**Background**

Builders of robot arms need compact strain wave gear reducers, supplied without motors. Each bolts into a joint between a servo motor and the driven link. Four are wanted: two flanged units (A large, B small), a flat one (C) and a hollow one (D).

**Goals**

| | A | B | C | D |
|---|---|---|---|---|
| Ratio | 50 | 100 | 100 | 101 |
| Rated/starting torque, N m | 39/98 | 7.8/28 | 16/37 | 67/157 |
| Tilting moment, N m | 140 | 35 | 55 | 230 |
| Diameter x length, mm, at most | 120x60 | 85x50 | 62x30 | 130x65 |
| Mass, kg, at most | 1.7 | 0.6 | 0.55 | 2.4 |

- Rare shocks reach 1.6 times the starting torque.
- Play stays under 1 arcmin.
- Input averages 3,500 rpm, with peaks of 5,500.
- Life is 5,000 h at rated torque and 2,000 rpm.
- D leaves a 26 mm passage for cables.

**Constraints**

| Interface, mm | A | B | C | D |
|---|---|---|---|---|
| Host bore; bolts | 86; 8 M5 on 96 | 56; 8 M4 on 65 | 62; 10 M3 on 56 | 110; 12 M4 on 102 |
| Link register; bolts | 20; 8 M8 on 42 | 11; 6 M4 on 23 | 14; 8 M5 on 27 | 64.5; 16 M4 on 78 |
| Motor register; input | 67; 14 shaft, 5 key | 38; 8 shaft, 3 key | 47; 11 shaft, 4 M3 on 21 | none; 6 M2.5 on 33.5 |

- On A and B the motor shaft may lie 0.2 mm off centre.
- Motors carry the input thrust of A, B and C. D carries its own.
- Joints work indoors, in any position, without leaking grease. The host's adapter and link close the openings of A, B and C.
- Volume is 2,000 of each a year.
- A machine shop makes them. Its finest hob is module 0.3, and after its own hardening it can only grind.

The designer's answer:

I call the units Cup 25 (A), Cup 14 (B), Flat 17 (C) and Hollow 25 (D). Sizes are in mm.

**What the joints ask**

1. **Loads.** Shock torque is 1.6 times the starting torque: 157, 45, 59 and 251 N m. An oval generator flexes the thin toothed cup twice a turn, so 5,000 h at 2,000 rpm makes 5,000 × 60 × 2,000 × 2 = 1.2 billion cycles. The cup must therefore stay below its endurance limit.

**Three shapes of thin gear**

2. **Teeth.** The rigid gear has two teeth more than the flexspline: 102 on 100 at module 0.6 in Cup 25, and 202 on 200 in the others, at modules 0.175, 0.215 and 0.3. With the cup as output, the ratios are 50 and 100. In the hollow unit the flexspline is held and the rigid gear turns, which gives 202/2 = 101.

3. **Cup, short cup or hat.**
   - The flanged units have room for cups 29.5 and 20 deep from mouth to diaphragm.
   - Flat 17 does not. At Cup 14's proportions its 41.7 bore would need a depth of 24.5, and the unit would be about 40 long against a limit of 30. Its cup is 10.5 deep.
   - Hollow 25 can't have a closed end. Its 52 shaft bearing leaves only 4 a side inside the 60 bore, too little for a bolted boss. A hat turns the diaphragm outward to a bolted brim.

4. **Tapered teeth.** The wall hinges at the diaphragm, so the mouth swings out further than the rim over the balls. The flexspline's teeth drop toward the mouth to bear across their face. The rigid gear's flanks fall back 0.15 module near their tips, so that loaded teeth enter clear.

**A wall that bends and still carries torque**

5. **Diaphragms.** They bend most, so they are thinner than the barrels: 0.22 in both size 25 units and 0.18 in the smaller two. In a cup they thicken toward the boss, where the radius is small and shear is high. In Flat 17, at radius 13.75 and 0.2475 thick, starting torque gives 37/(2π × 0.01375² × 0.0002475) = 126 MPa. An even 0.18 would give 173 MPa.

6. **Material.** The flexsplines are 42CrMo4, bought quenched and tempered to 30 to 34 HRC, because the shop can't cut teeth after its own hardening. Bending adds an estimated 170 to 200 MPa, still to be tested.

**One bearing for the whole link**

7. **Crossed rollers.** Two 6807 ball bearings in Flat 17 would take 14 of length where the track takes 8, making the unit 32.5 long. One row of rollers, laid alternately crosswise in a 90 degree track, carries tilt both ways. The highest roller load is in Cup 25: 4 × 140/(38 × 0.031 × 0.707) = 672 N, on rollers of 5. A hardened 4 mm roller already carries about 2 kN at rest.

8. **Getting the rollers in.** The cups have a split outer ring, centred by a ground pilot with 0.01 of play. In Flat 17 and Hollow 25 only 1.3 and 1.8 of metal lie between the relief at the track's root and the host's bolt holes. Such a pilot takes 1.4 with rollers of 4 and 1.7 with rollers of 5, which would leave next to no wall at the holes, so these rings stay whole. Rollers enter through a radial hole closed by a pinned plug, whose flanks lie 0.1 behind the track so that rollers cross it unloaded.

**Joints that must not slip**

9. **Boss.** Screws clamp each cup to its output flange. At friction 0.15, Cup 25's eight M6 at 10 kN hold 180 N m, and Cup 14's six M4 at 5 kN hold 38 N m. That is short of Cup 14's shock (45), so three hardened 2.5 dowels back its screws up; alone, each would take 45/(3 × 0.0075) = 2 kN, or 407 MPa in shear, where hardened pins stand over 700. In Flat 17, eight M3 at 2.4 N m give about 4 kN each, and at friction 0.15 they hold 8 × 4,000 × 0.15 × 0.00975 = 47 N m. That covers starting (37) but not shock (59), so four hardened 2.5 dowels back them up. Alone, each would take 59/(4 × 0.009) = 1.6 kN, or 334 MPa in shear.

10. **Brim.** The host's twelve M4 pass through the hat's brim. At 5 kN each they hold 12 × 5,000 × 0.15 × 0.051 = 459 N m against 251.

**Input at motor speed**

11. **Off-centre motors.** A rigid hub would force the shaft's error into the oval. The cup units have a cross-slide coupling with a bronze slider, and their cams float 0.5 and 0.3 round the hub. Flat 17 has no length for this, so its solid cam screws to the motor and relies on the motor's register.

12. **Hollow shaft.** The cam is cut on the shaft, which runs in two 6808 bearings. A wave washer preloads both with about 200 N. The 38 seal lands reach π × 0.038 × 5,500/60 = 10.9 m/s, close to nitrile's usual limit, so these seals are fluororubber. The shaft turns at motor speed, so the host's cables need a fixed sleeve.

**Making, at 2,000 of each a year**

- Rigid gears: ductile iron, turned, with teeth broached in one pass. The bore behind the teeth is wider than their roots, so the broach runs clear.
- Flexsplines: turned and drilled before the diaphragm is thinned. Modules 0.6 and 0.3 are hobbed; 0.215 and 0.175 are below the hob's limit and go through a pot broach.
- Bearing rings, output flanges and plugs: 100Cr6, turned, drilled, hardened and ground. Each full track has a relief at its root for the wheel.
- Cams and hollow shaft: 42CrMo4, turned, with the oval finish-milled.
- Clamp plates and end plates: C45, turned and drilled. Hubs: C45, turned and slotted, with a broached keyway. Sliders: phosphor bronze, turned, with milled lugs. Thrust washers: stamped brass.
- Bought: flexible ball bearings with 23 balls, rollers, 6808 bearings, wave washer, seals, O-rings, circlips, dowels and screws.

**Assembly and service**

1. Cups: set the flange in the rear ring, lay in the rollers, grease, close with the front ring and press in the seal. Flat and hollow: nest the rings, feed the rollers through the hole, grease, plug, pin and seal.
2. Cups and flat: drive the dowels, then add flexspline, clamp plate and boss screws. Screw the bearing to the housing, or the circular spline to the ring, over an O-ring.
3. Hollow: screw on the hat and rear plate, grease the teeth, add the circular spline, grease the hat and enter the shaft. Close with wave washer and front plate. Shaft seals go in last.
4. Open units: grease the cup, then push the generator in while turning it. A 30 degree lead-in on the outer race spreads the round mouth.

The generators of the open units draw out from the input side. A plug has a thread for a handle, and its pin stands out 4 so that it can be pulled. There are no cables or hoses in the units.

**Check against the brief**

| Target | Verdict |
|---|---|
| Ratios | met: 50, 100, 100, 101 |
| Rated and starting torque | joints hold by calculation; flexspline fatigue to be tested |
| Shock torque | the bosses of Cup 25, Cup 14 and Flat 17 and Hollow 25's brim hold by calculation; teeth and thin walls to be tested |
| Tilting moment | rollers hold by calculation, at most 672 N each; rings and screws to be tested |
| Diameter x length | met: 107 x 52, 73 x 42, 62 x 26.5, 114 x 55.5 against 120 x 60, 85 x 50, 62 x 30, 130 x 65 |
| Mass | estimated 1.5, 0.52, 0.46 and 2.1 kg; to be weighed |
| Play | to be tested; 0.2 to 0.3 arcmin estimated at the teeth, and about 0.3 more from the coupling in the cup units |
| Speed | to be tested for heat |
| Life | to be tested; the hollow unit's wave bearing is estimated at 7,400 h |
| Cable passage | met: the 29.5 bore leaves 1.75 a side for the sleeve's wall and running gap |
| Motor 0.2 off centre | met: 0.5 and 0.3 of float |
| Interfaces | met: host seats 86, 56, 62, 110, bolts on 96, 65, 56, 102; link registers 20, 11, 14, 64.5, bolts on 42, 23, 27, 78; motor registers 67, 38, 47, shafts 14, 8, 11, keys 5 and 3; input threads on 21 (Flat 17) and 33.5 (Hollow 25) |
| Grease tightness | to be tested; at 10.9 m/s Hollow 25's seal lands must first be hardened to about 55 HRC and ground, which isn't planned yet |

**Weak spots still open**

- The flexsplines are neither forged nor peened, so their fatigue margin rests on thin diaphragms and clean radii. The combined stress there has yet to be worked out against the endurance limit.
- A milled oval is less exact than a ground one, and play depends on it, so its tolerance must be set before release.
- If a shock drives Hollow 25 backwards, its thrust, estimated at 210 N, just exceeds the washer's preload and the shaft can shift. The washer is flat after 0.5, which leaves the wave bearing 0.4 of its 0.9 to the front plate. Hollow 25 must carry its own thrust, so it needs a stiffer washer or a room shallower than 1.2.

design.py (build123d, millimetres) builds the pieces and their assembly, and ends with product, the parts list, where each made piece names the folder of its shop programs. Its other words: bodies: what moves as one, the first standing still; joins: how the copies of a body hold; joints: a tree, each at 0 in the pose drawn; couples: gears, screws, belts and cables; order: each copy with the way it comes from, and how far; show: about six seconds of the product at work; stands: false if it is held, hung or bolted down; mounted: what a wall, door or bench holds; part_of: the larger machine; yearly: how many are made in a year; spec: the ratings, loads, sizes and flows of such a product. Part 1 of 2:

FILE: design.py
"""A family of four strain wave reducers: flanged cup units 25 and 14, flat unit 17 and hollow unit 25.

Each unit has its own z along its axis. Sizes ending in _z are levels on it, sizes ending in _d diameters.
A flexspline and the outer race in its mouth are drawn round, as they are made. The balls on the oval cam are
drawn into them by the cam's rise: they spring the rim out that far, into mesh at both ends of the oval.
The motor's shaft carries the wave generator of the three open units; the host's adapter and link close them.
"""

import math
from dataclasses import dataclass

from build123d import *


EDGE = 0.3  # usual chamfer
CORNER = -0.4  # usual inside corner; in an outline a negative edge is a radius
FIT = 0.02  # play of a pilot in its H7 bore
PRESS = 0.02  # interference of a wave bearing on its cam
DOWEL_PRESS = 0.02  # a pin's hole in an output flange or a filling plug is reamed so much under size
PITCH = {2: 0.4, 2.5: 0.45, 3: 0.5, 4: 0.7, 5: 0.8, 6: 1, 8: 1.25}  # ISO metric coarse
CLEARANCE = {2: 2.4, 2.5: 2.9, 3: 3.4, 4: 4.5, 5: 5.5, 6: 6.6}  # ISO 273
CAP_HEAD = {2: (3.8, 1.5), 3: (5.5, 2.5), 4: (7, 3), 6: (10, 5)}  # ISO 4762: head, key
DRILL_POINT, CENTRE_POINT = 140, 120
CORD, GROOVE_W, GROOVE_DEPTH = 1, 1.5, 0.8  # O-ring and its face groove
BALLS, RACE_LAND = 23, 0.44  # of a wave bearing; from a ball's middle to a race's shoulder, in ball diameters
RACE_LEAD = 30  # degrees: the outer race's lead-in, which spreads the flexspline's mouth
PRESSURE_ANGLE = 25
TOOTH_DEPTH, ROOT_CLEARANCE, TOOTH_THINNING, BACKLASH = 1.35, 0.1, 0.3, 0.005  # in modules
MOUTH_TAPER = 1.1  # toward the mouth the teeth drop a tenth more than the sprung cup flares
TIP_GAP = 0.01  # between the tips of the relaxed gears
TIP_RELIEF, TIP_RAMP = 0.15, 0.3  # in modules: each flank of a rigid gear falls back so far over this height at its tip, so that loaded teeth enter clear
ROLLER_SHORT = 0.3  # a crossed roller is so much shorter than thick
ROLLER_PLAY = 0.01  # graded rollers take it up to a light preload
GROUND_FIT = 0.01  # play of a ground pilot or filling plug
RING_STEP, STEP_GAP = 1.5, 0.1  # pilot between the halves of a split outer ring; air over its top
FINE_CORD, FINE_GROOVE_W, FINE_GROOVE_DEPTH = 0.6, 1, 0.35  # O-ring on that pilot's top
PLUG_SEAT, PLUG_SUNK = 1.2, 0.3  # countersink that stops a filling plug; its head under the ring's outside
PIN_STANDS, PIN_PLAY = 4, 0.1  # a plug's pin stands out: it clocks what is screwed on, and can be drawn
RELIEF_W, RELIEF_DEPTH = 0.9, 0.2  # grinding relief at the root of a track
PLUG_RELIEF = 1  # its width in a filling plug, where it is milled
PLUG_SET_BACK = 0.1  # a plug's flanks lie behind the ring's, so that it never stands in the rollers' way
SEAL_ROOM, SEAL_CORNER = 0.7, 0.5  # behind an output seal; radius in the corners of its land and seat
LIP_GAP = 0.5  # between a wave bearing and the lip that keeps its cage in
END_FLOAT, LUG_PLAY = 0.05, 0.04  # cross-slide coupling


@dataclass
class Holes:
    """A circle of like holes, drilled from level z to level end."""

    name: str
    count: int
    circle: float
    first: float  # angle of the first hole
    d: float
    z: float
    end: float
    kind: str = "plain"  # plain, tapped or reamed
    blind: bool = False
    edge: float = 0.2  # chamfer at the mouth
    far_edge: float = 0  # and where it comes out
    sink: tuple = ()  # counterbore: diameter, depth

    def __post_init__(self):
        self.way = math.copysign(1, self.end - self.z)
        self.depth = abs(self.end - self.z)
        self.drill_d = round(self.d - PITCH[self.d], 2) if self.kind == "tapped" else self.d
        self.drill_depth = self.depth + {"plain": 0, "reamed": 1, "tapped": 2 * PITCH.get(self.d, 0)}[self.kind] * self.blind
        self.point = self.drill_d / 2 / math.tan(math.radians(DRILL_POINT / 2))

    def places(self, z=0):
        return [Pos(0, 0, z) * place for place in PolarLocations(self.circle / 2, self.count, self.first)]


@dataclass
class Gearing:
    """Flexspline, rigid gear and wave bearing of one frame size."""

    teeth: int  # the rigid gear has two more
    module: float
    bore: float  # of the flexspline, a sliding fit on the wave bearing
    rim: float  # metal under the teeth
    wall: float  # of the barrel
    web: float  # of the diaphragm, which is thinner because it bends most
    cam_d: float  # mean diameter of the oval
    width: float  # of the wave bearing
    ball: float
    length: float  # from mouth to diaphragm
    inset: float  # from mouth to wave bearing
    back_taper: float = 0.5  # behind the balls the teeth rise by this share of what the cup falls away

    def __post_init__(self):
        self.rise = self.module  # of the oval above its mean radius
        self.balls_at = self.inset + self.width / 2  # from the mouth; the teeth have their nominal sizes there
        self.flare = self.rise / (self.length - self.balls_at)  # slope of the sprung wall, which hinges at the diaphragm
        self.root_d = self.bore + 2 * self.rim
        self.tip_d = self.root_d + 2 * round(TOOTH_DEPTH * self.module, 2)
        self.flank_d = self.tip_d - 2 * self.rise  # the rigid gear's tips reach down to it
        self.mouth_tip_d = round(self.tip_d + 2 * self.lift(0), 2)
        self.barrel_d = self.bore + 2 * self.wall
        self.ring_tip_d = self.tip_d + 2 * TIP_GAP
        self.ring_root_d = self.tip_d + 2 * round(self.rise + ROOT_CLEARANCE * self.module, 2)
        self.shift = (self.root_d / self.module - self.teeth + 2.5) / 2
        self.ball_circle = (self.bore + self.cam_d) / 2
        self.shoulder_d = self.cam_d + 0.4 * self.ball  # behind the inner race
        self.lip_d = self.ball_circle + 0.2 * self.ball  # retains the cage
        self.bend = 0.03 * self.bore  # radius between barrel and diaphragm

    def lift(self, s):
        """How far the teeth lie outside their nominal place, s from the mouth. Sprung into mesh, they then lie level and bear across their face."""
        return self.flare * (s - self.balls_at) * (MOUTH_TAPER if s < self.balls_at else self.back_taper)

    def tooth(self, d):
        """Thickness of a flexspline tooth at diameter d, over the balls. Its flank is the involute's chord."""
        foot, head = self.involute_tooth(self.flank_d), self.involute_tooth(self.tip_d)
        return foot + (head - foot) * (d - self.flank_d) / (self.tip_d - self.flank_d)

    def involute_tooth(self, d):
        involute = lambda a: math.tan(a) - a
        angle, pitch_d = math.radians(PRESSURE_ANGLE), self.module * self.teeth
        at_pitch = self.module * (math.pi / 2 + 2 * self.shift * math.tan(angle) - TOOTH_THINNING)
        return d * (at_pitch / pitch_d + involute(angle) - involute(math.acos(pitch_d * math.cos(angle) / d)))


@dataclass
class Track:
    """The 90 degree track of a crossed roller bearing. It is a full complement: less than one roller's room stays free."""

    d: float
    z: float
    roller: float
    count: int
    gap: float = 1  # between the rings

    def __post_init__(self):
        self.inner_d, self.outer_d = round(self.d - self.gap, 1), round(self.d + self.gap, 1)
        self.depth = (self.roller + ROLLER_PLAY) / math.sqrt(2)  # from a roller's middle to the root
        self.plug_depth = self.depth + PLUG_SET_BACK * math.sqrt(2)  # and to the root in a filling plug

    def flank(self, side, way):
        """Mouth and root of one flank. side: 1 in the outer ring, -1 in the inner; way: 1 above the middle, -1 below."""
        return [(self.outer_d if side > 0 else self.inner_d, self.z + way * (self.depth - self.gap / 2)), (self.d + side * (2 * self.depth - RELIEF_W), self.z + way * RELIEF_W / 2)]

    def groove(self, side, way):
        """Both flanks and the relief between them, starting on the side way."""
        relief = [(self.d + side * 2 * (self.depth + RELIEF_DEPTH), self.z + k * way * RELIEF_W / 2) for k in (1, -1)]
        return self.flank(side, way) + relief + self.flank(side, -way)[::-1]

    def places(self, first=0):
        tilts = [Rot(0, 45 * (-1) ** k, 0) for k in range(self.count)]
        return [Pos(0, 0, self.z) * place * tilt for place, tilt in zip(PolarLocations(self.d / 2, self.count, first), tilts)]


def stand(at, swing, tilt, clock):
    return Pos(*at) * Rot(0, 0, swing) * Rot(tilt, 0, 0) * Rot(0, 0, clock)


def in_mesh(gear, oval_angle, teeth_on):
    """Angle of a cup whose teeth meet the rigid gear's gaps at the oval's ends."""
    return (360 * teeth_on - 2 * oval_angle) / gear.teeth


class CUP25:
    """Flanged cup unit, size 25, 50 : 1. z = 0 is the flange's input face; the output lies toward +z."""

    name, rated, peak = "Cup 25", 39, 98  # N m: steady; starting and stopping
    flange_d, flange_z, flange_edge = 107, 9, 0.6
    flange_circle, flange_count, flange_screw = 96, 8, 5
    pilot_d, mouth_z = 67, -3  # h7, for the motor adapter
    face_groove = (79, 83.5, 1.1)  # inside, outside, depth: for the adapter's O-ring
    seat_d, seat_z = 86, 17  # h7, for the host's bore
    body_d, ring_z, seam_z, front_z = 85, 27.5, 34, 40.5
    teeth_z, cavity_d, spigot_d, spigot_h = 8.5, 66.5, 69, 1.5
    track = Track(d=62, z=seam_z + RING_STEP, roller=5, count=38)
    step_d = 72.5  # pilot between the outer ring's halves
    ring_circle, ring_count, ring_screw, ring_length, ring_thread = 78, 16, 3, 18, 6.5
    join_count, join_screw, join_length, join_step = 4, 3, 12, 1.5
    rim_d, rim_z, seal, seal_z = 69, 45, (58, 66, 4), 40.5
    face_z, face_d, bore_d = 46, 55, 20
    out_circle, out_count, out_screw, out_thread = 42, 8, 8, 11
    boss_d, boss_z, floor_z, clamp_t, clamp_bore = 40, 29.5, 26.5, 3, 14
    web_root, web_taper, boss_blend = 0.35, 5, 1.5  # the diaphragm thickens toward the boss
    boss_circle, boss_screw, boss_length = 30, 6, 14
    dowel_circle, dowel_count, dowel = 26, 4, (3, 8)
    cam_z, cam_back_z, float_gap = -1.5, 9.5, 0.5  # the last two
    slider_d, slider_t, lug_w, lug_h, hub_flange_t = 38, 3.5, 7, 1.8, 3.5
    hub_d, hub_z, shaft_d, key = 26, -6, 14, (5, 2.3)  # H7 bore; DIN 6885 keyway: width, depth
    set_angles = ()  # an M5 screw and an 18 washer in the motor shaft's end hold this hub
    washer_d, washer_t = 48.4, 0.5
    clip, clip_angle = (24.9, 1.2, 2.8, 4.4, 2), 141  # DIN 471: groove, thickness, back, lugs, plier holes
    track_grease, gear_grease = 3, 30  # grams
    gear = Gearing(teeth=100, module=0.6, bore=61.3, rim=0.55, wall=0.4, web=0.22, cam_d=45.2, width=9, ball=5.5, length=floor_z - mouth_z, inset=cam_z - mouth_z)
    ratio = -gear.teeth // 2
    frame = stand((-59, 136, 156.5), -152, 87.5, 160)
    wave_angle = 268
    wave, output = frame * Rot(0, 0, wave_angle), frame * Rot(0, 0, in_mesh(gear, wave_angle, 1))


class CUP14:
    """Flanged cup unit, size 14, 100 : 1, laid out like size 25."""

    name, rated, peak = "Cup 14", 7.8, 28
    flange_d, flange_z, flange_edge = 73, 7, 0.5
    flange_circle, flange_count, flange_screw = 65, 8, 4
    pilot_d, mouth_z = 38, -2  # h7, for the motor adapter
    face_groove = (49.4, 53.6, 1.1)
    seat_d, seat_z = 56, 12  # h7, for the host's bore
    body_d, ring_z, seam_z, front_z = 55, 17.5, 24.5, 29
    teeth_z, cavity_d, spigot_d, spigot_h = 5.5, 38.5, 41, 1.5
    track = Track(d=36.1, z=seam_z + RING_STEP, roller=4, count=28)
    step_d = 44.5
    ring_circle, ring_count, ring_screw, ring_length, ring_thread = 49, 8, 3, 16, 6
    join_count, join_screw, join_length, join_step = 4, 3, 10, 0.5
    rim_d, rim_z, seal, seal_z = 42.5, 33, (31, 40, 3), 29.5
    face_z, face_d, bore_d = 34, 29, 11
    out_circle, out_count, out_screw, out_thread = 23, 6, 4, 8
    boss_d, boss_z, floor_z, clamp_t, clamp_bore = 24, 20.5, 18, 2, 7
    web_root, web_taper, boss_blend = 0.25, 2, 1
    boss_circle, boss_screw, boss_length = 17, 4, 10
    dowel_circle, dowel_count, dowel = 15, 3, (2.5, 6)
    cam_z, cam_back_z, float_gap = -1.2, 6.5, 0.3
    slider_d, slider_t, lug_w, lug_h, hub_flange_t = 22, 2, 4, 1.2, 2
    hub_d, hub_z, shaft_d, key = 14, -8, 8, (3, 1.4)  # H7 bore and keyway for the 8 shaft and 3 x 3 key of a small servo
    set_screw, set_z, set_angles = (3, 3), -5.6, (135, 225)  # hold the generator against its thrust; degrees from the keyway
    washer_d, washer_t = 26.8, 0.5
    clip, clip_angle = (13.4, 1, 2.1, 3.5, 1.7), 141
    track_grease, gear_grease = 1, 5
    gear = Gearing(teeth=200, module=0.175, bore=34, rim=0.28, wall=0.22, web=0.18, cam_d=25, width=6.3, ball=3, length=floor_z - mouth_z, inset=cam_z - mouth_z)
    ratio = -gear.teeth // 2
    frame = stand((52, -74, 141), -56.5, 117.5, 6.5)
    wave_angle = 90
    wave, output = frame * Rot(0, 0, wave_angle), frame * Rot(0, 0, in_mesh(gear, wave_angle, 0))


class FLAT:
    """Flat unit, size 17, 100 : 1. z = 0 is the outer ring's face; the output lies toward +z."""

    name, rated, peak = "Flat 17", 16, 37
    body_d, ring_z, back_z = 62, -15.5, -23.5  # h7, for the host's bore
    fixing_circle, fixing_count, fixing_screw = 56, 10, 3
    seal, seal_z = (38, 47, 4), -4.5
    face_z, recess_d, recess_z = 0.5, 14, -4.5  # H7, for the driven link
    undercut_d, undercut_w, centre_d = 14.6, 0.9, 3  # relief round the recess's floor; centre hole in it
    out_circle, out_count, out_screw, out_thread = 27, 8, 5, 8
    track = Track(d=44, z=-8.5, roller=4, count=34)
    fill_d, fill_angle, puller, pin_circle, pin = 6, 198, 2.5, 54, (2, 16)
    pilot_d, mouth_z, teeth_z, cavity_d = 47, -25, -19.5, 44.5  # h7, for the motor adapter
    spigot_d, spigot_h = 47, 2
    join_circle, join_count, join_screw, join_length, join_thread, join_sink = fixing_circle, 5, 2, 10, 5, (4.2, 2.2)  # the host's ten bolts carry the load
    boss_d, boss_z, floor_z, bore_d, clamp_t, clamp_bore = 25.5, -12.5, -14.5, 11, 1.5, 7
    web_root, web_taper, boss_blend = 0.27, 4, 1
    boss_circle, boss_screw, boss_length, boss_thread = 19.5, 3, 8, 6  # the screws are tightened to 2.4 N m
    dowel_circle, dowel_count, dowel = 18, 4, (2.5, 6)
    cam_z, cam_back_z, pocket_d, pocket_z = -24.8, -18.8, 27, -20
    hub_d, hub_z, shaft_d, cam_circle, cam_count, cam_screw = 26, -26, 11, 21, 4, 3  # H7 bore
    track_grease, gear_grease = 1, 5
    gear = Gearing(teeth=200, module=0.215, bore=41.7, rim=0.38, wall=0.27, web=0.18, cam_d=30.3, width=5, ball=3.5, length=floor_z - mouth_z, inset=cam_z - mouth_z, back_taper=0.2)
    ratio = -gear.teeth // 2
    frame = stand((-45, -127, 69.5), -34.5, 94, -12)
    wave_angle = 0
    wave, output = frame * Rot(0, 0, wave_angle), frame * Rot(0, 0, in_mesh(gear, wave_angle, 15))


class HOLLOW:
    """Hollow unit, size 25, 101 : 1 with the hat held. z = 0 is the outer ring's face; the output lies toward +z."""

    name, rated, peak = "Hollow 25", 67, 157
    body_d, body_edge, ring_z = 110, 0.8, -17  # h7, for the host's bore
    fixing_circle, fixing_count, fixing_screw = 102, 12, 4
    seal, seal_z = (85, 94, 4), -4
    track = Track(d=86.5, z=-10, roller=5, count=54, gap=1.5)
    fill_d, fill_angle, puller, pin_circle, pin = 8, 75, 3, 100, (3, 18)
    inner_bore, inner_z, inner_back_z = 67, 1, -15.5
    out_circle, out_count, out_screw, out_thread = 78, 16, 4, 6
    spline_z = 9
    teeth_z, recess_z, spline_groove_d = -3.5, 6.5, 68.5
    plate_d, plate_z, boss_d, face_z = 89.5, 16.5, 64.5, 21  # h7, for the driven link
    join_count, join_screw, join_sink, join_thread = 4, 3, (6, 3.2), 6.5
    front_length, rear_length, rear_first = 18, 8, 10
    mouth_z, brim_bore, brim_z, brim_groove_d = 6.1, 90, -19, 92
    knee, knee_wall, thinning_z = 1.3, 0.25, -8  # the hat's barrel thins toward its knee
    rear_d, lip_z, lip_edge, rear_z = 114, -14.5, 0.4, -23.5
    rear_boss_d, rear_boss_z, rear_hub_d = 78, -25, 57
    bearing, front_bearing_z, rear_bearing_z = (40, 52, 7), 7.5, -20.5  # 6808
    journal_d = 40.01  # k5
    wave_washer, washer_room = (51.6, 45, 0.7, 1.5, 4), 1.2  # outside, bore (clear of the inner ring), sheet, height at 140 N, waves; in its room it preloads both bearings with 200 N and holds the shaft against reversed thrust
    bearing_ball, bearing_balls = 3, 28
    shaft_seal, seal_land = (38, 44, 3), 3.2
    shaft_bore, shaft_end_z = 29.5, -34.5
    end_circle, end_count, end_screw, end_thread = 33.5, 6, 2.5, 6
    waist_d, cam_z, cam_back_z = 43, 5.8, -5.2
    track_grease, gear_grease, teeth_grease = 5, 20, 8  # grams: rollers; inside the hat; teeth and the room outside the hat
    gear = Gearing(teeth=200, module=0.3, bore=60, rim=0.55, wall=0.4, web=0.22, cam_d=45, width=9, ball=6, length=mouth_z - ring_z, inset=mouth_z - cam_z)
    ratio = gear.teeth // 2 + 1
    frame = stand((61.5, 132, 54.1), -37, 39.5, 33)
    wave_angle = 34
    wave, output = frame * Rot(0, 0, wave_angle), frame * Rot(0, 0, (360 * 10 + 2 * wave_angle) / (gear.teeth + 2))


UNITS = [CUP25, CUP14, FLAT, HOLLOW]


# Features that all units share


def half_section(outline):
    """Sketch for a revolve about z. Corners are (diameter, z), then a chamfer or a negative radius."""
    with BuildSketch(Plane.XZ) as section:
        with BuildLine():
            Polyline(*[(d / 2, z) for d, z, *_ in outline], close=True)
        make_face()
        for d, z, edge in sorted((corner for corner in outline if len(corner) > 2), key=lambda corner: -corner[2]):
            corner = section.vertices().sort_by_distance((d / 2, z, 0))[0]
            (chamfer if edge > 0 else fillet)(corner, abs(edge))
    return section.sketch


def hole_shape(h):
    """What spot drill, drill, counterbore and tap take out of one hole."""
    wall = [(h.sink[0], 0), (h.sink[0], h.sink[1]), (h.d, h.sink[1])] if h.sink else [(h.d + 2 * h.edge, 0), (h.d, h.edge)]
    if h.far_edge:
        wall += [(h.d, h.depth - h.far_edge), (h.d + 2 * h.far_edge, h.depth), (0, h.depth)]
    elif h.blind:
        wall += [(h.d, h.depth), (h.drill_d, h.depth)] * (h.kind == "tapped") + [(h.drill_d, h.drill_depth), (0, h.drill_depth + h.point)]
    else:
        wall += [(h.d, h.depth), (0, h.depth)]
    with BuildPart() as hole:
        revolve(half_section([(d, h.z + h.way * depth) for d, depth in [(0, 0), *wall]]), axis=Axis.Z)
    return hole.part


def drill(patterns):
    """Cuts circles of holes into the part that is being built."""
    for holes in patterns:
        shape = hole_shape(holes)
        with PolarLocations(holes.circle / 2, holes.count, holes.first):
            add(shape, mode=Mode.SUBTRACT)


def face_groove(inside, outside, z, floor_z):
    return half_section([(inside, z), (outside, z), (outside, floor_z), (inside, floor_z)])


def o_ring_groove(inside, z, way):
    return inside, inside + 2 * GROOVE_W, z, z + way * GROOVE_DEPTH


def toothed(count, flank):
    """Corners of a wheel of teeth, with a gap on +x. flank: a tooth's diameters and widths, from foot to head."""
    tooth = [(d, -w) for d, w in flank] + flank[::-1]
    return [(d / 2 * math.cos(a), d / 2 * math.sin(a)) for k in range(count) for d, w in tooth for a in [math.tau * (k + 0.5) / count + w / d]]


def ring_gaps(g):
    """The rigid gear's opening. A gap is the flexspline's tooth, lifted by the cam's rise, and flares at its entry."""
    width = lambda d: g.tooth(d - 2 * g.rise) + BACKLASH * g.module
    entry_w, ramp_d = width(g.ring_tip_d) + 2 * TIP_RELIEF * g.module, g.ring_tip_d + 2 * TIP_RAMP * g.module
    return toothed(g.teeth + 2, [(g.ring_tip_d, entry_w), (ramp_d, width(ramp_d)), (g.ring_root_d, width(g.ring_root_d))])


def ring_teeth(g, z):
    with BuildSketch(Plane.XY.offset(z)) as opening:
        Polygon(*ring_gaps(g), align=None)
    return opening.sketch


def tooth_gap(g):
    """One gap of a flexspline, on +x, over the balls: the radius of its fully rounded root, the foot of a flank, and its head beyond the tips."""
    corner = lambda d: Vector(d / 2, 0).rotate(Axis.Z, 180 / g.teeth - math.degrees(g.tooth(d) / d))
    low, head = corner(g.flank_d), corner(g.tip_d + g.module)
    lean = math.atan2(head.Y - low.Y, head.X - low.X)
    radius = (low.Y - (low.X - g.root_d / 2) * math.tan(lean)) / math.tan(math.pi / 4 - lean / 2)
    return radius, (g.root_d / 2 + radius * (1 - math.sin(lean)), radius * math.cos(lean)), (head.X, head.Y)


def cut_teeth(u, way):
    """Cuts the tapered gaps into the flexspline that is being built; way: toward the diaphragm."""
    # Teeth under module 0.3 are pot-broached instead of hobbed
    g, (_, (foot_x, foot_y), (head_x, head_y)) = u.gear, tooth_gap(u.gear)
    with BuildPart(mode=Mode.PRIVATE) as gap:
        with BuildSketch(Plane.XY.offset(u.mouth_z + way * g.balls_at)) as section:
            with BuildLine():
                ThreePointArc((foot_x, -foot_y), (g.root_d / 2, 0), (foot_x, foot_y))
                Polyline((foot_x, foot_y), (head_x, head_y), (head_x, -head_y), (foot_x, -foot_y))
            make_face()
        for s in (-0.5, band_length(u)):
            run = Vector(g.lift(s), 0, way * (s - g.balls_at))
            extrude(section.sketch, amount=run.length, dir=run.normalized())
    with PolarLocations(0, g.teeth):
        add(gap.part, mode=Mode.SUBTRACT)


def oval_arcs(g, d):
    """The four tangent arcs of an oval of mean diameter d, long along x: middle angle, offset of the centre, radius."""
    offset = 2 * g.rise / (2 - math.sqrt(2))
    return [(90 * k, (-1) ** k * offset, d / 2 + (-1) ** k * (g.rise - offset)) for k in range(4)]


def oval_waste(g, d, z):
    """All that lies outside the cam's oval; finish-milled instead of ground."""
    with BuildSketch(Plane.XY.offset(z)) as waste:
        with BuildLine():
            for angle, offset, radius in oval_arcs(g, d):
                CenterArc(Vector(offset, 0).rotate(Axis.Z, angle), radius, angle - 45, 90)
        oval = make_face(mode=Mode.PRIVATE)
        Circle(g.bore / 2)
        add(oval, mode=Mode.SUBTRACT)
    return waste.sketch


def cam_seat_d(g):
    """The round that the oval is cut from."""
    return g.cam_d + 2 * g.rise + 0.4


def cam_rim(u, way):
    """Outline from the cam's face over seat, shoulder and lip; way: the side of the lip."""
    g, lip_z = u.gear, u.cam_z + way * (u.gear.width + LIP_GAP)
    seat_d, shoulder_d, shoulder_z = cam_seat_d(g), g.shoulder_d + 2 * g.rise, u.cam_z + way * g.width
    lead_d = g.cam_d - 2 * g.rise - 2 * EDGE
    lead = [(lead_d, u.cam_z), (seat_d, u.cam_z + way * (seat_d - lead_d) / 2)]
    return lead + [(seat_d, shoulder_z), (shoulder_d, shoulder_z), (shoulder_d, lip_z), (g.lip_d, lip_z), (g.lip_d, u.cam_back_z)]


def toothed_band(u, way):
    """Outline from a flexspline's mouth over its toothed rim; way: toward the diaphragm."""
    g, end_z = u.gear, u.teeth_z - way / 2
    tips = [(g.mouth_tip_d, u.mouth_z, 0.1), (g.tip_d, u.mouth_z + way * g.balls_at), (g.tip_d, end_z)]
    return [(g.bore, u.mouth_z, 0.15), *tips, (g.barrel_d, end_z + way * 1.5 * (g.tip_d - g.barrel_d))]


def band_length(u):
    return abs(toothed_band(u, math.copysign(1, u.teeth_z - u.mouth_z))[-1][1] - u.mouth_z)


def fill_place(u):
    """On the unit's axis, with z pointing out through the filling hole and x along the axis."""
    return Rot(0, 0, u.fill_angle) * Pos(0, 0, u.track.z) * Rot(0, 90, 0)


def fill_hole(u):
    """The countersunk radial hole through which a one-piece bearing takes its rollers."""
    seat_r = u.body_d / 2 - PLUG_SEAT
    outline = [(0, 0), (u.fill_d, 0), (u.fill_d, seat_r), (u.fill_d + 4 * PLUG_SEAT, seat_r + 2 * PLUG_SEAT), (0, seat_r + 2 * PLUG_SEAT)]
    with BuildPart(mode=Mode.PRIVATE) as hole:
        revolve(half_section(outline), axis=Axis.Z)
    return fill_place(u) * hole.part


def pin_hole(u):
    return Holes("plug pin hole", 1, u.pin_circle, u.fill_angle, u.pin[0], u.ring_z, u.ring_z + u.pin[1] - PIN_STANDS + 0.2, "reamed", blind=True)


def clocking_hole(u, z, end=None):
    """Takes the standing end of the plug's pin; without an end level it is blind and shuts the pin in."""
    return Holes("clocking hole", 1, u.pin_circle, u.fill_angle, u.pin[0] + PIN_PLAY, z, end or u.ring_z - PIN_STANDS - 0.2, blind=not end, edge=EDGE)


def plug_ends(u):
    """Radii between which the filling plug lies."""
    return u.track.outer_d / 2 + 0.1, u.body_d / 2 - PLUG_SUNK


def plug_outline(u):
    (inner, outer), d, seat_r = plug_ends(u), u.fill_d - GROUND_FIT, u.body_d / 2 - PLUG_SEAT
    head_d = u.fill_d + 2 * (outer - 0.2 - seat_r)
    return [(0, inner), (d, inner, EDGE), (d, seat_r - GROUND_FIT / 2), (head_d, outer - 0.2), (head_d, outer), (0, outer)]


def puller_hole(u):
    """The thread for the handle that sets and draws a plug; its drill runs out in the pin's hole."""
    outer = plug_ends(u)[1]
    return Holes("puller thread", 1, 0, 0, u.puller, outer, (u.pin_circle + u.pin[0]) / 2 + 0.3, "tapped", blind=True, edge=0.1)


def filling_plug(u):
    """Its levels are radii of the ring. Its head stops it, and the pin, driven tight through it, clocks it. The rollers cross its length of the track unloaded."""
    t = u.track
    with BuildPart() as plug:
        revolve(half_section(plug_outline(u)), axis=Axis.Z)
        with BuildSketch(Plane.XZ):  # the track and its relief
            with Locations((0, t.d / 2)):
                RegularPolygon(t.plug_depth, 4)
                Rectangle(PLUG_RELIEF, t.depth + RELIEF_DEPTH, align=(Align.CENTER, Align.MIN))
        revolve(axis=Axis.X, mode=Mode.SUBTRACT)
        drill([puller_hole(u)])
        with Locations(Plane.YZ * Pos(0, u.pin_circle / 2)):
            Hole((u.pin[0] - DOWEL_PRESS) / 2)
    return plug.part


# Cup units


def housing_outline(c):
    top_z, gap_z = c.ring_z + c.spigot_h, c.teeth_z + (c.cavity_d - c.gear.ring_tip_d) / 2
    return [
        (c.gear.ring_tip_d, c.mouth_z, 0.1), (c.pilot_d, c.mouth_z, 0.2), (c.pilot_d, 0, CORNER), (c.flange_d, 0, c.flange_edge),
        (c.flange_d, c.flange_z, c.flange_edge), (c.seat_d, c.flange_z, CORNER), (c.seat_d, c.seat_z - 0.5), (c.body_d, c.seat_z),
        (c.body_d, c.ring_z, 0.2), (c.spigot_d - FIT, c.ring_z), (c.spigot_d - FIT, top_z, EDGE), (c.cavity_d, top_z, 0.2),
        (c.cavity_d, gap_z), (c.gear.ring_tip_d, c.teeth_z),
    ]


def ring_screw_holes(c, z, end, **more):
    return Holes("bearing screw holes", c.ring_count, c.ring_circle, 0, c.ring_screw if "kind" in more else CLEARANCE[c.ring_screw], z, end, **more)


def housing_holes(c):
    return [
        Holes("fixing holes", c.flange_count, c.flange_circle, 0, CLEARANCE[c.flange_screw], 0, c.flange_z, edge=0.35, far_edge=0.35),
        Holes("adapter threads", c.flange_count, c.flange_circle, 180 / c.flange_count, c.flange_screw, 0, c.flange_z, "tapped", far_edge=0.2),
        ring_screw_holes(c, c.ring_z, c.ring_z - c.ring_thread, kind="tapped", blind=True),
    ]


def housing_grooves(c):
    inside, outside, depth = c.face_groove
    return [(inside, outside, 0, depth), o_ring_groove(c.spigot_d + 0.5, c.ring_z, -1)]


def cup_housing(c):
    with BuildPart() as housing:
        revolve(half_section(housing_outline(c)), axis=Axis.Z)
        for groove in housing_grooves(c):
            revolve(face_groove(*groove), axis=Axis.Z, mode=Mode.SUBTRACT)
        drill(housing_holes(c))
        extrude(ring_teeth(c.gear, c.mouth_z), amount=c.ring_z - c.mouth_z, dir=(0, 0, 1), mode=Mode.SUBTRACT)
    return housing.part


def join_holes(c, z, end, kind="plain", **more):
    first = c.join_step * 360 / c.ring_count  # midway between two bearing screws
    return Holes("joining screw holes", c.join_count, c.ring_circle, first, c.join_screw if kind == "tapped" else CLEARANCE[c.join_screw], z, end, kind, **more)


def split_flank(t, way):
    """One flank of a split outer ring, from its mouth to the root; the front half's ends above the pilot's top."""
    short = STEP_GAP * (way > 0)
    return [t.flank(1, way)[0], (t.d + 2 * (t.depth - short), t.z + short)]


def rear_ring_outline(c):  # flank and pilot are ground in one holding, as are those of the front ring
    recess_z = c.ring_z + c.spigot_h + 0.2
    return [
        (c.track.outer_d, recess_z, 0.2), (c.spigot_d, recess_z), (c.spigot_d, c.ring_z, EDGE), (c.body_d, c.ring_z, EDGE),
        (c.body_d, c.seam_z, 0.4), (c.step_d - GROUND_FIT, c.seam_z), (c.step_d - GROUND_FIT, c.track.z, EDGE), *split_flank(c.track, -1)[::-1],
    ]


def rear_ring_holes(c):
    return [ring_screw_holes(c, c.ring_z, c.seam_z), join_holes(c, c.ring_z, c.seam_z, "tapped")]


def cup_rear_ring(c):
    with BuildPart() as ring:
        revolve(half_section(rear_ring_outline(c)), axis=Axis.Z)
        drill(rear_ring_holes(c))
    return ring.part


def front_ring_outline(c):
    return [
        *split_flank(c.track, 1), (c.step_d, c.track.z + STEP_GAP), (c.step_d, c.seam_z, 0.2), (c.body_d, c.seam_z, 0.4), (c.body_d, c.front_z, 0.4),
        (c.rim_d, c.front_z, CORNER), (c.rim_d, c.rim_z, EDGE), (c.seal[1], c.rim_z, EDGE), (c.seal[1], c.seal_z), (c.track.outer_d, c.seal_z, 0.2),
    ]


def front_ring_holes(c):
    return [ring_screw_holes(c, c.seam_z, c.front_z, edge=0.1), join_holes(c, c.seam_z, c.front_z, edge=0.1)]


def step_groove(c):  # its O-ring keeps the track's grease from the screw holes and the seam
    outside, floor_z = c.step_d - 0.2, c.track.z + STEP_GAP
    return outside - 2 * FINE_GROOVE_W, outside, floor_z, floor_z + FINE_GROOVE_DEPTH


def cup_front_ring(c):
    with BuildPart() as ring:
        revolve(half_section(front_ring_outline(c)), axis=Axis.Z)
        revolve(face_groove(*step_groove(c)), axis=Axis.Z, mode=Mode.SUBTRACT)
        drill(front_ring_holes(c))
    return ring.part


def flange_track(u):
    """Outline of an output flange's rim, from its back over the track to the seal's land."""
    t, shoulder_z = u.track, u.seal_z - SEAL_ROOM
    return [(t.inner_d, u.boss_z, EDGE), *t.groove(-1, -1), (t.inner_d, shoulder_z, 0.2), (u.seal[0], shoulder_z, -SEAL_CORNER)]


def cup_flange_outline(c):
    step_z = c.face_z - 0.4
    return [(c.bore_d, c.boss_z, 0.2), *flange_track(c), (c.seal[0], step_z, 0.4), (c.face_d, step_z), (c.face_d, c.face_z, 0.2), (c.bore_d, c.face_z, 0.2)]


def boss_screw_holes(u, z, end, **more):
    return Holes("boss screw holes", u.out_count, u.boss_circle, 180 / u.out_count, u.boss_screw if "kind" in more else CLEARANCE[u.boss_screw], z, end, edge=0.15, **more)


def dowel_holes(u, z, end, tight=0, **more):
    return Holes("dowel holes", u.dowel_count, u.dowel_circle, 0, u.dowel[0] - tight, z, end, "reamed", edge=0.1, **more)


def output_threads(u):
    return Holes("output threads", u.out_count, u.out_circle, 0, u.out_screw, u.face_z, u.face_z - u.out_thread, "tapped", blind=True, edge=round(0.08 * u.out_screw, 1))


def cup_flange_holes(c):
    return [output_threads(c), boss_screw_holes(c, c.face_z, c.boss_z, kind="tapped", far_edge=0.15), dowel_holes(c, c.face_z, c.boss_z, DOWEL_PRESS, far_edge=0.1)]


def cup_output_flange(c):
    with BuildPart() as flange:
        revolve(half_section(cup_flange_outline(c)), axis=Axis.Z)
        drill(cup_flange_holes(c))
    return flange.part


def cup_outline(u):
    g, back_z = u.gear, u.floor_z + u.gear.web
    return [
        *toothed_band(u, 1), (g.barrel_d, back_z, -g.bend - g.wall), (u.boss_d + 2 * u.web_taper, back_z), (u.boss_d, u.floor_z + u.web_root, -u.boss_blend),
        (u.boss_d, u.boss_z, 0.2), (u.bore_d, u.boss_z, 0.2), (u.bore_d, u.floor_z, 0.2), (g.bore, u.floor_z, -g.bend),
    ]


def cup_holes(u):
    return [boss_screw_holes(u, u.boss_z, u.floor_z), dowel_holes(u, u.boss_z, u.floor_z)]


def cup_flexspline(u):
    with BuildPart() as cup:
        revolve(half_section(cup_outline(u)), axis=Axis.Z)
        drill(cup_holes(u))
        cut_teeth(u, 1)
    return cup.part


def clamp_outline(u):  # its spigot centres the boss on the output flange
    back_z, end_z, spigot_d = u.floor_z - u.clamp_t, u.boss_z + 1.5, u.bore_d - FIT
    return [(u.clamp_bore, back_z, 0.2), (u.boss_d, back_z, 0.2), (u.boss_d, u.floor_z, -0.5), (spigot_d, u.floor_z), (spigot_d, end_z, EDGE), (u.clamp_bore, end_z, 0.2)]


def clamp_holes(u):
    return [boss_screw_holes(u, u.floor_z - u.clamp_t, u.floor_z)]


def clamp_plate(u):
    with BuildPart() as plate:
        revolve(half_section(clamp_outline(u)), axis=Axis.Z)
        drill(clamp_holes(u))
    return plate.part


def float_bore(c):
    return c.hub_d + 2 * c.float_gap


def cam_outline(c):
    return [(float_bore(c), c.cam_z, 0.2), *cam_rim(c, 1), (float_bore(c), c.cam_back_z, 0.2)]


def slot_depth(c):
    """The slot passes through lip and shoulder."""
    return c.cam_back_z - c.cam_z - c.gear.width + 0.2


def cup_cam(c):
    with BuildPart() as cam:
        revolve(half_section(cam_outline(c)), axis=Axis.Z)
        extrude(oval_waste(c.gear, c.gear.cam_d + PRESS, c.cam_z), amount=c.gear.width, dir=(0, 0, 1), mode=Mode.SUBTRACT)
        with BuildSketch(Plane.XY.offset(c.cam_back_z)):  # slot for the slider's front lugs
            Rectangle(c.lug_w, c.gear.bore)
        extrude(amount=-slot_depth(c), mode=Mode.SUBTRACT)
    return cam.part


def slider_faces(c):
    return c.cam_back_z + END_FLOAT, c.cam_back_z + END_FLOAT + c.slider_t


def slider_outline(c):
    front_z, back_z = slider_faces(c)
    return [(float_bore(c), front_z - c.lug_h, 0.2), (c.slider_d, front_z - c.lug_h, 0.2), (c.slider_d, back_z + c.lug_h, 0.2), (float_bore(c), back_z + c.lug_h, 0.2)]


def cup_slider(c):
    with BuildPart() as slider:
        revolve(half_section(slider_outline(c)), axis=Axis.Z)
        for z, way, angle in zip(slider_faces(c), (-1, 1), (90, 0)):  # two pairs of lugs, crosswise
            with BuildSketch(Plane.XY.offset(z)):
                Circle(c.slider_d)
                Rectangle(2 * c.slider_d, c.lug_w - LUG_PLAY, rotation=angle, mode=Mode.SUBTRACT)
            extrude(amount=way * c.lug_h, mode=Mode.SUBTRACT)
    return slider.part


def hub_flange_z(c):
    return slider_faces(c)[1] + END_FLOAT


def clip_z(c):
    """Level on which the circlip meets the two thrust washers."""
    return c.cam_z - 2 * c.washer_t


def hub_outline(c):
    flange_z, groove_d, groove_z = hub_flange_z(c), c.clip[0], clip_z(c) - c.clip[1] - 0.1
    end_z, flange_d = flange_z + c.hub_flange_t, c.slider_d + 1
    return [
        (c.shaft_d, c.hub_z, 0.2), (c.hub_d, c.hub_z, EDGE), (c.hub_d, groove_z), (groove_d, groove_z), (groove_d, clip_z(c)), (c.hub_d, clip_z(c)),
        (c.hub_d, flange_z, CORNER), (flange_d, flange_z, 0.2), (flange_d, end_z, EDGE), (c.shaft_d, end_z, EDGE),
    ]


def hub_slot(c):
    """Radius at which the slots in the hub's flange begin, and that of their corners."""
    return c.hub_d / 2 - 1.5, 1.3


def set_screw_places(c):
    """On the hub's outside, z pointing outward."""
    return [Rot(0, 0, angle) * Pos(c.hub_d / 2, 0, c.set_z) * Rot(0, 90, 0) for angle in c.set_angles]


def cup_hub(c):
    (slot_r, corner), (key_w, key_depth) = hub_slot(c), c.key
    with BuildPart() as hub:
        revolve(half_section(hub_outline(c)), axis=Axis.Z)
        with BuildSketch(Plane.XY.offset(hub_flange_z(c) - 0.5)):  # slots for the slider's rear lugs
            with PolarLocations(slot_r, 2, 90):
                RectangleRounded(c.slider_d, c.lug_w, corner, align=(Align.MIN, Align.CENTER))
        extrude(amount=c.hub_flange_t + 0.5, mode=Mode.SUBTRACT)
        with BuildSketch(Plane.XY.offset(c.hub_z)):  # keyway
            Rectangle(c.shaft_d / 2 + key_depth, key_w, align=(Align.MIN, Align.CENTER))
        extrude(amount=hub_flange_z(c) + c.hub_flange_t - c.hub_z, mode=Mode.SUBTRACT)
        for place in set_screw_places(c):
            with BuildSketch(Plane(place)):
                Circle(c.set_screw[0] / 2)
            extrude(amount=-c.hub_d / 2, mode=Mode.SUBTRACT)
    return hub.part


def washer_bore(c):
    return c.hub_d + 0.2


def cup_washer(c):
    with BuildPart() as washer:
        with BuildSketch():
            Circle(c.washer_d / 2)
            Circle(washer_bore(c) / 2, mode=Mode.SUBTRACT)
        extrude(amount=c.washer_t)
    return washer.part


def make_cup_25_housing():
    return cup_housing(CUP25)


def make_cup_25_rear_ring():
    return cup_rear_ring(CUP25)


def make_cup_25_front_ring():
    return cup_front_ring(CUP25)


def make_cup_25_output_flange():
    return cup_output_flange(CUP25)


def make_cup_25_flexspline():
    return cup_flexspline(CUP25)


def make_cup_25_clamp_plate():
    return clamp_plate(CUP25)


def make_cup_25_cam():
    return cup_cam(CUP25)


def make_cup_25_slider():
    return cup_slider(CUP25)


def make_cup_25_hub():
    return cup_hub(CUP25)


def make_cup_25_thrust_washer():
    return cup_washer(CUP25)


def make_cup_14_housing():
    return cup_housing(CUP14)


def make_cup_14_rear_ring():
    return cup_rear_ring(CUP14)


def make_cup_14_front_ring():
    return cup_front_ring(CUP14)


def make_cup_14_output_flange():
    return cup_output_flange(CUP14)


def make_cup_14_flexspline():
    return cup_flexspline(CUP14)


def make_cup_14_clamp_plate():
    return clamp_plate(CUP14)


def make_cup_14_cam():
    return cup_cam(CUP14)


def make_cup_14_slider():
    return cup_slider(CUP14)


def make_cup_14_hub():
    return cup_hub(CUP14)


def make_cup_14_thrust_washer():
    return cup_washer(CUP14)


# Flat unit


def fixing_holes(u, z, end):
    return Holes("fixing holes", u.fixing_count, u.fixing_circle, 0, CLEARANCE[u.fixing_screw], z, end)


def sealed_track(u):
    """Outline of a one-piece outer ring's bore, from the track to the seal's seat."""
    return [*u.track.groove(1, -1), (u.track.outer_d, u.seal_z, 0.2), (u.seal[1], u.seal_z, -SEAL_CORNER), (u.seal[1], 0, EDGE)]


def flat_ring_outline(u=FLAT):
    recess_z = u.ring_z + u.spigot_h + 0.2
    return [(u.body_d, 0, EDGE), (u.body_d, u.ring_z, EDGE), (u.spigot_d, u.ring_z, EDGE), (u.spigot_d, recess_z), (u.track.outer_d, recess_z, 0.2), *sealed_track(u)]


def flat_join_holes(d, z, end, u=FLAT, **more):
    return Holes("joining screw holes", u.join_count, u.join_circle, 180 / u.fixing_count, d, z, end, **more)


def flat_ring_holes(u=FLAT):
    return [fixing_holes(u, 0, u.ring_z), flat_join_holes(u.join_screw, u.ring_z, u.ring_z + u.join_thread, kind="tapped", blind=True), pin_hole(u)]


def make_flat_17_outer_ring():
    with BuildPart() as ring:
        revolve(half_section(flat_ring_outline()), axis=Axis.Z)
        drill(flat_ring_holes())
        add(fill_hole(FLAT), mode=Mode.SUBTRACT)
    return ring.part


def make_flat_17_filling_plug():
    return filling_plug(FLAT)


def flat_flange_outline(u=FLAT):
    pilot_z = u.boss_z + 2
    return [
        (0, pilot_z), (u.bore_d, pilot_z, -0.5), (u.bore_d, u.boss_z, 0.2), *flange_track(u), (u.seal[0], u.face_z, 0.5),
        (u.recess_d, u.face_z, 0.4), (u.recess_d, u.recess_z), (0, u.recess_z),
    ]


def flat_flange_holes(u=FLAT):
    return [output_threads(u), boss_screw_holes(u, u.boss_z, u.boss_z + u.boss_thread, kind="tapped", blind=True), dowel_holes(u, u.boss_z, u.floor_z + u.dowel[1] + 0.4, DOWEL_PRESS, blind=True)]


def centre_depth(u=FLAT):
    return u.centre_d / 2 / math.tan(math.radians(CENTRE_POINT / 2))


def make_flat_17_output_flange():
    with BuildPart() as flange:
        revolve(half_section(flat_flange_outline()), axis=Axis.Z)
        revolve(face_groove(0, FLAT.undercut_d, FLAT.recess_z, FLAT.recess_z + FLAT.undercut_w), axis=Axis.Z, mode=Mode.SUBTRACT)
        revolve(half_section([(0, FLAT.recess_z), (FLAT.centre_d, FLAT.recess_z), (0, FLAT.recess_z - centre_depth())]), axis=Axis.Z, mode=Mode.SUBTRACT)
        drill(flat_flange_holes())
    return flange.part


def flat_spline_outline(u=FLAT):
    top_z, tip_d = u.ring_z + u.spigot_h, u.gear.ring_tip_d
    return [
        (tip_d, u.mouth_z, 0.1), (u.pilot_d, u.mouth_z, EDGE), (u.pilot_d, u.back_z), (u.body_d, u.back_z, EDGE), (u.body_d, u.ring_z, EDGE),
        (u.spigot_d - FIT, u.ring_z), (u.spigot_d - FIT, top_z, EDGE), (u.cavity_d, top_z, 0.2), (u.cavity_d, u.teeth_z + (u.cavity_d - tip_d) / 2), (tip_d, u.teeth_z),
    ]


def flat_spline_holes(u=FLAT):
    return [fixing_holes(u, u.back_z, u.ring_z), flat_join_holes(CLEARANCE[u.join_screw], u.back_z, u.ring_z, sink=u.join_sink), clocking_hole(u, u.ring_z)]


def flat_spline_grooves(u=FLAT):  # the second takes the motor adapter's O-ring
    return [o_ring_groove(u.spigot_d + 0.5, u.ring_z, -1), o_ring_groove(u.pilot_d + 0.5, u.back_z, 1)]


def make_flat_17_circular_spline():
    with BuildPart() as spline:
        revolve(half_section(flat_spline_outline()), axis=Axis.Z)
        for groove in flat_spline_grooves():
            revolve(face_groove(*groove), axis=Axis.Z, mode=Mode.SUBTRACT)
        drill(flat_spline_holes())
        extrude(ring_teeth(FLAT.gear, FLAT.mouth_z), amount=FLAT.ring_z - FLAT.mouth_z, dir=(0, 0, 1), mode=Mode.SUBTRACT)
    return spline.part


def make_flat_17_flexspline():
    return cup_flexspline(FLAT)


def make_flat_17_clamp_plate():
    return clamp_plate(FLAT)


def flat_cam_outline(u=FLAT):  # the pocket clears the boss screws
    return [
        (u.shaft_d, u.hub_z, EDGE), (u.hub_d, u.hub_z, 0.2), (u.hub_d, u.cam_z, CORNER), *cam_rim(u, 1),
        (u.pocket_d, u.cam_back_z, 0.2), (u.pocket_d, u.pocket_z, CORNER), (u.shaft_d, u.pocket_z, 0.2),
    ]


def flat_cam_holes(u=FLAT):
    return [Holes("rotor threads", u.cam_count, u.cam_circle, 0, u.cam_screw, u.hub_z, u.pocket_z, "tapped")]


def make_flat_17_cam():
    with BuildPart() as cam:
        revolve(half_section(flat_cam_outline()), axis=Axis.Z)
        extrude(oval_waste(FLAT.gear, FLAT.gear.cam_d + PRESS, FLAT.cam_z), amount=FLAT.gear.width, dir=(0, 0, 1), mode=Mode.SUBTRACT)
        drill(flat_cam_holes())
    return cam.part


# Hollow unit


def hollow_ring_outline(u=HOLLOW):  # the rear chamfer leaves the hat's diaphragm free
    return [(u.body_d, 0, u.body_edge), (u.body_d, u.ring_z, EDGE), (u.track.outer_d, u.ring_z, (u.brim_bore - u.track.outer_d) / 2), *sealed_track(u)]


def rear_screw_holes(z, end, u=HOLLOW, **more):
    return Holes("rear screw holes", u.join_count, u.fixing_circle, u.rear_first, u.join_screw if "kind" in more else CLEARANCE[u.join_screw], z, end, **more)


def hollow_ring_holes(u=HOLLOW):
    return [fixing_holes(u, 0, u.ring_z), rear_screw_holes(u.ring_z, u.ring_z + u.join_thread, kind="tapped", blind=True), pin_hole(u)]


def hollow_ring_grooves(u=HOLLOW):
    return [o_ring_groove(u.brim_groove_d, u.ring_z, 1)]


def make_hollow_25_outer_ring():
    with BuildPart() as ring:
        revolve(half_section(hollow_ring_outline()), axis=Axis.Z)
        revolve(face_groove(*hollow_ring_grooves()[0]), axis=Axis.Z, mode=Mode.SUBTRACT)
        drill(hollow_ring_holes())
        add(fill_hole(HOLLOW), mode=Mode.SUBTRACT)
    return ring.part


def make_hollow_25_filling_plug():
    return filling_plug(HOLLOW)


def inner_ring_outline(u=HOLLOW):
    t = u.track
    return [(u.inner_bore, u.inner_back_z, EDGE), (t.inner_d, u.inner_back_z, EDGE), *t.groove(-1, -1), (t.inner_d, u.inner_z, 0.4), (u.inner_bore, u.inner_z, EDGE)]


def link_holes(z, end, u=HOLLOW, **more):
    return Holes("output holes", u.out_count, u.out_circle, 0, u.out_screw if "kind" in more else CLEARANCE[u.out_screw], z, end, edge=0.1, **more)

def front_screw_holes(z, end, u=HOLLOW, **more):
    return Holes("front screw holes", u.join_count, u.out_circle, 180 / u.out_count, u.join_screw if "kind" in more else CLEARANCE[u.join_screw], z, end, **more)


def inner_ring_holes(u=HOLLOW):
    return [link_holes(u.inner_z, u.inner_z - u.out_thread, kind="tapped", blind=True), front_screw_holes(u.inner_z, u.inner_z - u.join_thread, kind="tapped", blind=True)]


def make_hollow_25_inner_ring():
    with BuildPart() as ring:
        revolve(half_section(inner_ring_outline()), axis=Axis.Z)
        drill(inner_ring_holes())
    return ring.part


def hollow_spline_outline(u=HOLLOW):
    tip_d, outer_d, spigot_d = u.gear.ring_tip_d, u.track.inner_d, u.inner_bore - FIT
    return [
        (tip_d, u.teeth_z, 0.1), (spigot_d, u.teeth_z, EDGE), (spigot_d, u.inner_z), (outer_d, u.inner_z, EDGE), (outer_d, u.spline_z, EDGE),
        (u.inner_bore, u.spline_z, EDGE), (u.inner_bore, u.recess_z), (tip_d, u.recess_z, 0.1),
    ]


def hollow_spline_holes(u=HOLLOW):
    return [link_holes(u.spline_z, u.inner_z), front_screw_holes(u.spline_z, u.inner_z)]


def hollow_spline_grooves(u=HOLLOW):
    return [o_ring_groove(u.spline_groove_d, u.spline_z, -1), o_ring_groove(u.spline_groove_d, u.inner_z, 1)]


def make_hollow_25_circular_spline():
    with BuildPart() as spline:
        revolve(half_section(hollow_spline_outline()), axis=Axis.Z)
        for groove in hollow_spline_grooves():
            revolve(face_groove(*groove), axis=Axis.Z, mode=Mode.SUBTRACT)
        drill(hollow_spline_holes())
        extrude(ring_teeth(HOLLOW.gear, HOLLOW.teeth_z), amount=HOLLOW.recess_z - HOLLOW.teeth_z, dir=(0, 0, 1), mode=Mode.SUBTRACT)
    return spline.part


def hat_outline(u=HOLLOW):
    g, back_z = u.gear, u.ring_z - u.gear.web
    return [
        *toothed_band(u, -1), (g.barrel_d, u.thinning_z), (g.bore + 2 * u.knee_wall, u.ring_z, -u.knee), (u.body_d, u.ring_z, 0.2), (u.body_d, u.brim_z, EDGE),
        (u.brim_bore, u.brim_z, 0.2), (u.brim_bore, back_z, -0.8), (g.bore, back_z, -u.knee - g.web),
    ]


def hat_holes(u=HOLLOW):
    return [fixing_holes(u, u.ring_z, u.brim_z), rear_screw_holes(u.ring_z, u.brim_z), clocking_hole(u, u.ring_z, u.brim_z)]


def make_hollow_25_flexspline():
    with BuildPart() as hat:
        revolve(half_section(hat_outline()), axis=Axis.Z)
        drill(hat_holes())
        cut_teeth(HOLLOW, -1)
    return hat.part


def plate_bore(face_z, shoulder_z, mouth_z, u=HOLLOW):
    """Outline through an end plate, from its outer face: seal seat, rib, relief and bearing seat."""
    way, seal_d, seat_d = math.copysign(1, mouth_z - face_z), u.shaft_seal[1], u.bearing[1]
    seal_z, relief_z, rib_d, relief_d = face_z + way * u.seal_land, shoulder_z - way * 0.4, seal_d - 2.5, seat_d - 3
    return [
        (seal_d, face_z, 0.2), (seal_d, seal_z), (rib_d, seal_z), (rib_d, relief_z), (relief_d, relief_z),
        (relief_d, shoulder_z), (seat_d, shoulder_z), (seat_d, mouth_z, EDGE),
    ]


def front_plate_outline(u=HOLLOW):
    spigot_d, spigot_z = u.inner_bore - FIT, u.recess_z + 0.2
    return [
        (spigot_d, spigot_z, EDGE), (spigot_d, u.spline_z), (u.plate_d, u.spline_z, EDGE), (u.plate_d, u.plate_z, 0.4), (u.boss_d, u.plate_z, CORNER),
        (u.boss_d, u.face_z, 0.4), *plate_bore(u.face_z, u.front_bearing_z + u.bearing[2] + u.washer_room, spigot_z),
    ]


def front_plate_holes(u=HOLLOW):
    return [link_holes(u.plate_z, u.spline_z), front_screw_holes(u.plate_z, u.spline_z, sink=u.join_sink)]


def make_hollow_25_front_plate():
    with BuildPart() as plate:
        revolve(half_section(front_plate_outline()), axis=Axis.Z)
        drill(front_plate_holes())
    return plate.part


def rear_plate_outline(u=HOLLOW):  # its lip centres the hat and the plate on the outer ring
    hub_z, lip_d = u.rear_bearing_z + u.bearing[2], u.body_d + FIT
    return [
        (u.rear_hub_d, hub_z, 0.5), (u.rear_hub_d, u.brim_z), (lip_d, u.brim_z), (lip_d, u.lip_z, u.lip_edge), (u.rear_d, u.lip_z, 0.5),
        (u.rear_d, u.rear_z, 0.5), (u.rear_boss_d + 3, u.rear_z), (u.rear_boss_d, u.rear_boss_z), *plate_bore(u.rear_boss_z, u.rear_bearing_z, hub_z),
    ]


def rear_plate_holes(u=HOLLOW):
    return [fixing_holes(u, u.rear_z, u.brim_z), rear_screw_holes(u.rear_z, u.brim_z, sink=u.join_sink), clocking_hole(u, u.brim_z)]


def rear_plate_grooves(u=HOLLOW):
    return [o_ring_groove(u.brim_groove_d, u.brim_z, -1)]


def make_hollow_25_rear_plate():
    with BuildPart() as plate:
        revolve(half_section(rear_plate_outline()), axis=Axis.Z)
        revolve(face_groove(*rear_plate_grooves()[0]), axis=Axis.Z, mode=Mode.SUBTRACT)
        drill(rear_plate_holes())
    return plate.part


def shaft_outline(u=HOLLOW):
    journal_d, width, land_d = u.journal_d, u.bearing[2], u.shaft_seal[0]
    front_z, rear_z = u.front_bearing_z + width, u.rear_bearing_z + width
    return [
        (u.shaft_bore, u.face_z, 0.2), (land_d, u.face_z, EDGE), (land_d, front_z + 1), (journal_d, front_z), (journal_d, u.front_bearing_z),
        (u.waist_d, u.front_bearing_z, 0.2), (u.waist_d, u.cam_z), *cam_rim(u, -1), (u.waist_d, u.cam_back_z, CORNER), (u.waist_d, rear_z, 0.2),
        (journal_d, rear_z), (journal_d, u.rear_bearing_z), (land_d, u.rear_bearing_z - 1), (land_d, u.shaft_end_z, EDGE), (u.shaft_bore, u.shaft_end_z, 0.2),
    ]


def shaft_holes(u=HOLLOW):
    ends = [(u.face_z, u.face_z - u.end_thread), (u.shaft_end_z, u.shaft_end_z + u.end_thread)]
    return [Holes("end threads", u.end_count, u.end_circle, 0, u.end_screw, z, end, "tapped", blind=True, edge=0.1) for z, end in ends]


def make_hollow_25_shaft():
    with BuildPart() as shaft:
        revolve(half_section(shaft_outline()), axis=Axis.Z)
        extrude(oval_waste(HOLLOW.gear, HOLLOW.gear.cam_d + PRESS, HOLLOW.cam_z), amount=HOLLOW.gear.width, dir=(0, 0, -1), mode=Mode.SUBTRACT)
        drill(shaft_holes())
    return shaft.part


# Bought pieces


def make_screw(d, length):
    head_d, key = CAP_HEAD[d]
    with BuildPart() as screw:
        revolve(half_section([(0, -length), (d, -length, 0.12 * d), (d, 0), (head_d, 0), (head_d, d, 0.1 * d), (0, d)]), axis=Axis.Z)
        with BuildSketch(Plane.XY.offset(d)):
            RegularPolygon(key / 2, 6, major_radius=False)
        extrude(amount=-0.55 * d, mode=Mode.SUBTRACT)
    return screw.part


def make_set_screw(d, length):
    with BuildPart() as screw:
        revolve(half_section([(0, -length), (d, -length, 0.12 * d), (d, 0), (0, 0)]), axis=Axis.Z)
        with BuildSketch():
            RegularPolygon(d / 4, 6, major_radius=False)
        extrude(amount=-0.4 * d, mode=Mode.SUBTRACT)
    return screw.part


def make_wave_washer(outer_d, bore, sheet, height, waves):
    """Its waves lie about z = 0, at their catalogue height: drawn into bearing and shoulder by what they are squeezed further."""
    wave = lambda angle: (height - sheet) / 2 * math.cos(waves * angle) - sheet / 2
    rims = [Edge.make_spline([(d / 2 * math.cos(a), d / 2 * math.sin(a), wave(a)) for k in range(36) for a in [math.tau * k / 36]], periodic=True) for d in (bore, outer_d)]
    with BuildPart() as washer:
        extrude(Face.make_surface_from_curves(*rims), amount=sheet, dir=(0, 0, 1))
    return washer.part


def make_dowel(d, length):
    with BuildPart() as dowel:
        revolve(half_section([(0, 0), (d, 0, d / 10), (d, length, d / 10), (0, length)]), axis=Axis.Z)
    return dowel.part


def make_roller(track):
    with BuildPart() as roller:
        Cylinder(track.roller / 2, track.roller - ROLLER_SHORT)
    return roller.part


def o_ring_bore(groove, cord):
    return round((groove[0] + groove[1]) / 2 - cord, 1)


def make_o_ring(groove, cord=CORD):
    with BuildPart() as ring:
        Torus((o_ring_bore(groove, cord) + cord) / 2, cord / 2)
    return ring.part


def make_lip_seal(shaft_d, outer_d, width, ribbed=True):
    """Its air side lies on z = 0, with a sunk band; an output seal has eight combs of ribs in it. The sprung lip lies below."""
    room = outer_d - shaft_d
    case = [(0.35, 0), (0.35, 0.05), (0.8, 0.05), (0.8, 0), (0.93, 0), (1, 0.1), (1, 0.9), (0.93, 1), (0.78, 1), (0.75, 0.3)]
    lips = [(0.4, 0.3), (0.35, 0.5), (0.5, 0.6), (0.5, 0.8), (0.35, 0.92), (0.2, 0.92), (0, 0.72), (0.15, 0.35), (0, 0.2), (0, 0.12), (0.2, 0.12), (0.25, 0)]
    with BuildPart() as seal:
        revolve(half_section([(shaft_d + a * room, -b * width) for a, b in case + lips]), axis=Axis.Z)
        if ribbed:
            with BuildSketch():
                with PolarLocations((shaft_d + 0.575 * room) / 2, 8, 26):
                    with GridLocations(room / 15, 0, 3, 1):
                        Rectangle(room / 30, 0.4 * room)
                    with Locations((0, 0.2 * room)):
                        Rectangle(room / 6, room / 30)
            extrude(amount=-0.1 * width)
    return seal.part


def make_circlip(groove_d, thickness, back, lug, hole):
    inner, spread = groove_d / 2, 26  # degrees from the gap to a plier hole
    with BuildPart() as clip:
        with BuildSketch():
            with Locations((-0.25 * back, 0)):
                Circle(inner + 0.75 * back)
            with PolarLocations(inner + lug / 2 - 0.2, 2, -spread, 4 * spread):
                RectangleRounded(lug + 0.4, 1.8 * hole, 0.4)
            with PolarLocations(inner + 0.6 * lug, 2, -spread, 4 * spread):
                Circle(hole / 2, mode=Mode.SUBTRACT)
            Circle(inner, mode=Mode.SUBTRACT)
            gap = math.tan(math.radians(spread)) * groove_d
            start = 0.9 * hole / math.sin(math.radians(spread))
            Polygon((start, 0), (start + groove_d, -gap), (start + groove_d, gap), align=None, mode=Mode.SUBTRACT)
        extrude(amount=thickness)
    return clip.part


def oval_ring(g, section):
    """A ring that follows the cam. section: its sketch on Plane.XZ, about the balls' middle."""
    with BuildPart() as ring:
        for angle, offset, radius in oval_arcs(g, g.ball_circle):
            centre = Rot(0, 0, angle) * Pos(offset, 0)
            revolve(centre * Rot(0, 0, -45) * Pos(radius, 0) * section, axis=Axis(centre.position, (0, 0, 1)), revolution_arc=90)
    return ring.part


def ball_places(g):
    """The balls lie at even steps along the oval."""
    with BuildLine() as path:
        for angle, offset, radius in oval_arcs(g, g.ball_circle):
            CenterArc(Vector(offset, 0).rotate(Axis.Z, angle), radius, angle - 45, 90)
    oval, start = path.wire(), oval_arcs(g, g.ball_circle)[0][2] / g.ball_circle / 4
    return [Pos(oval @ ((start + k / BALLS) % 1)) for k in range(BALLS)]
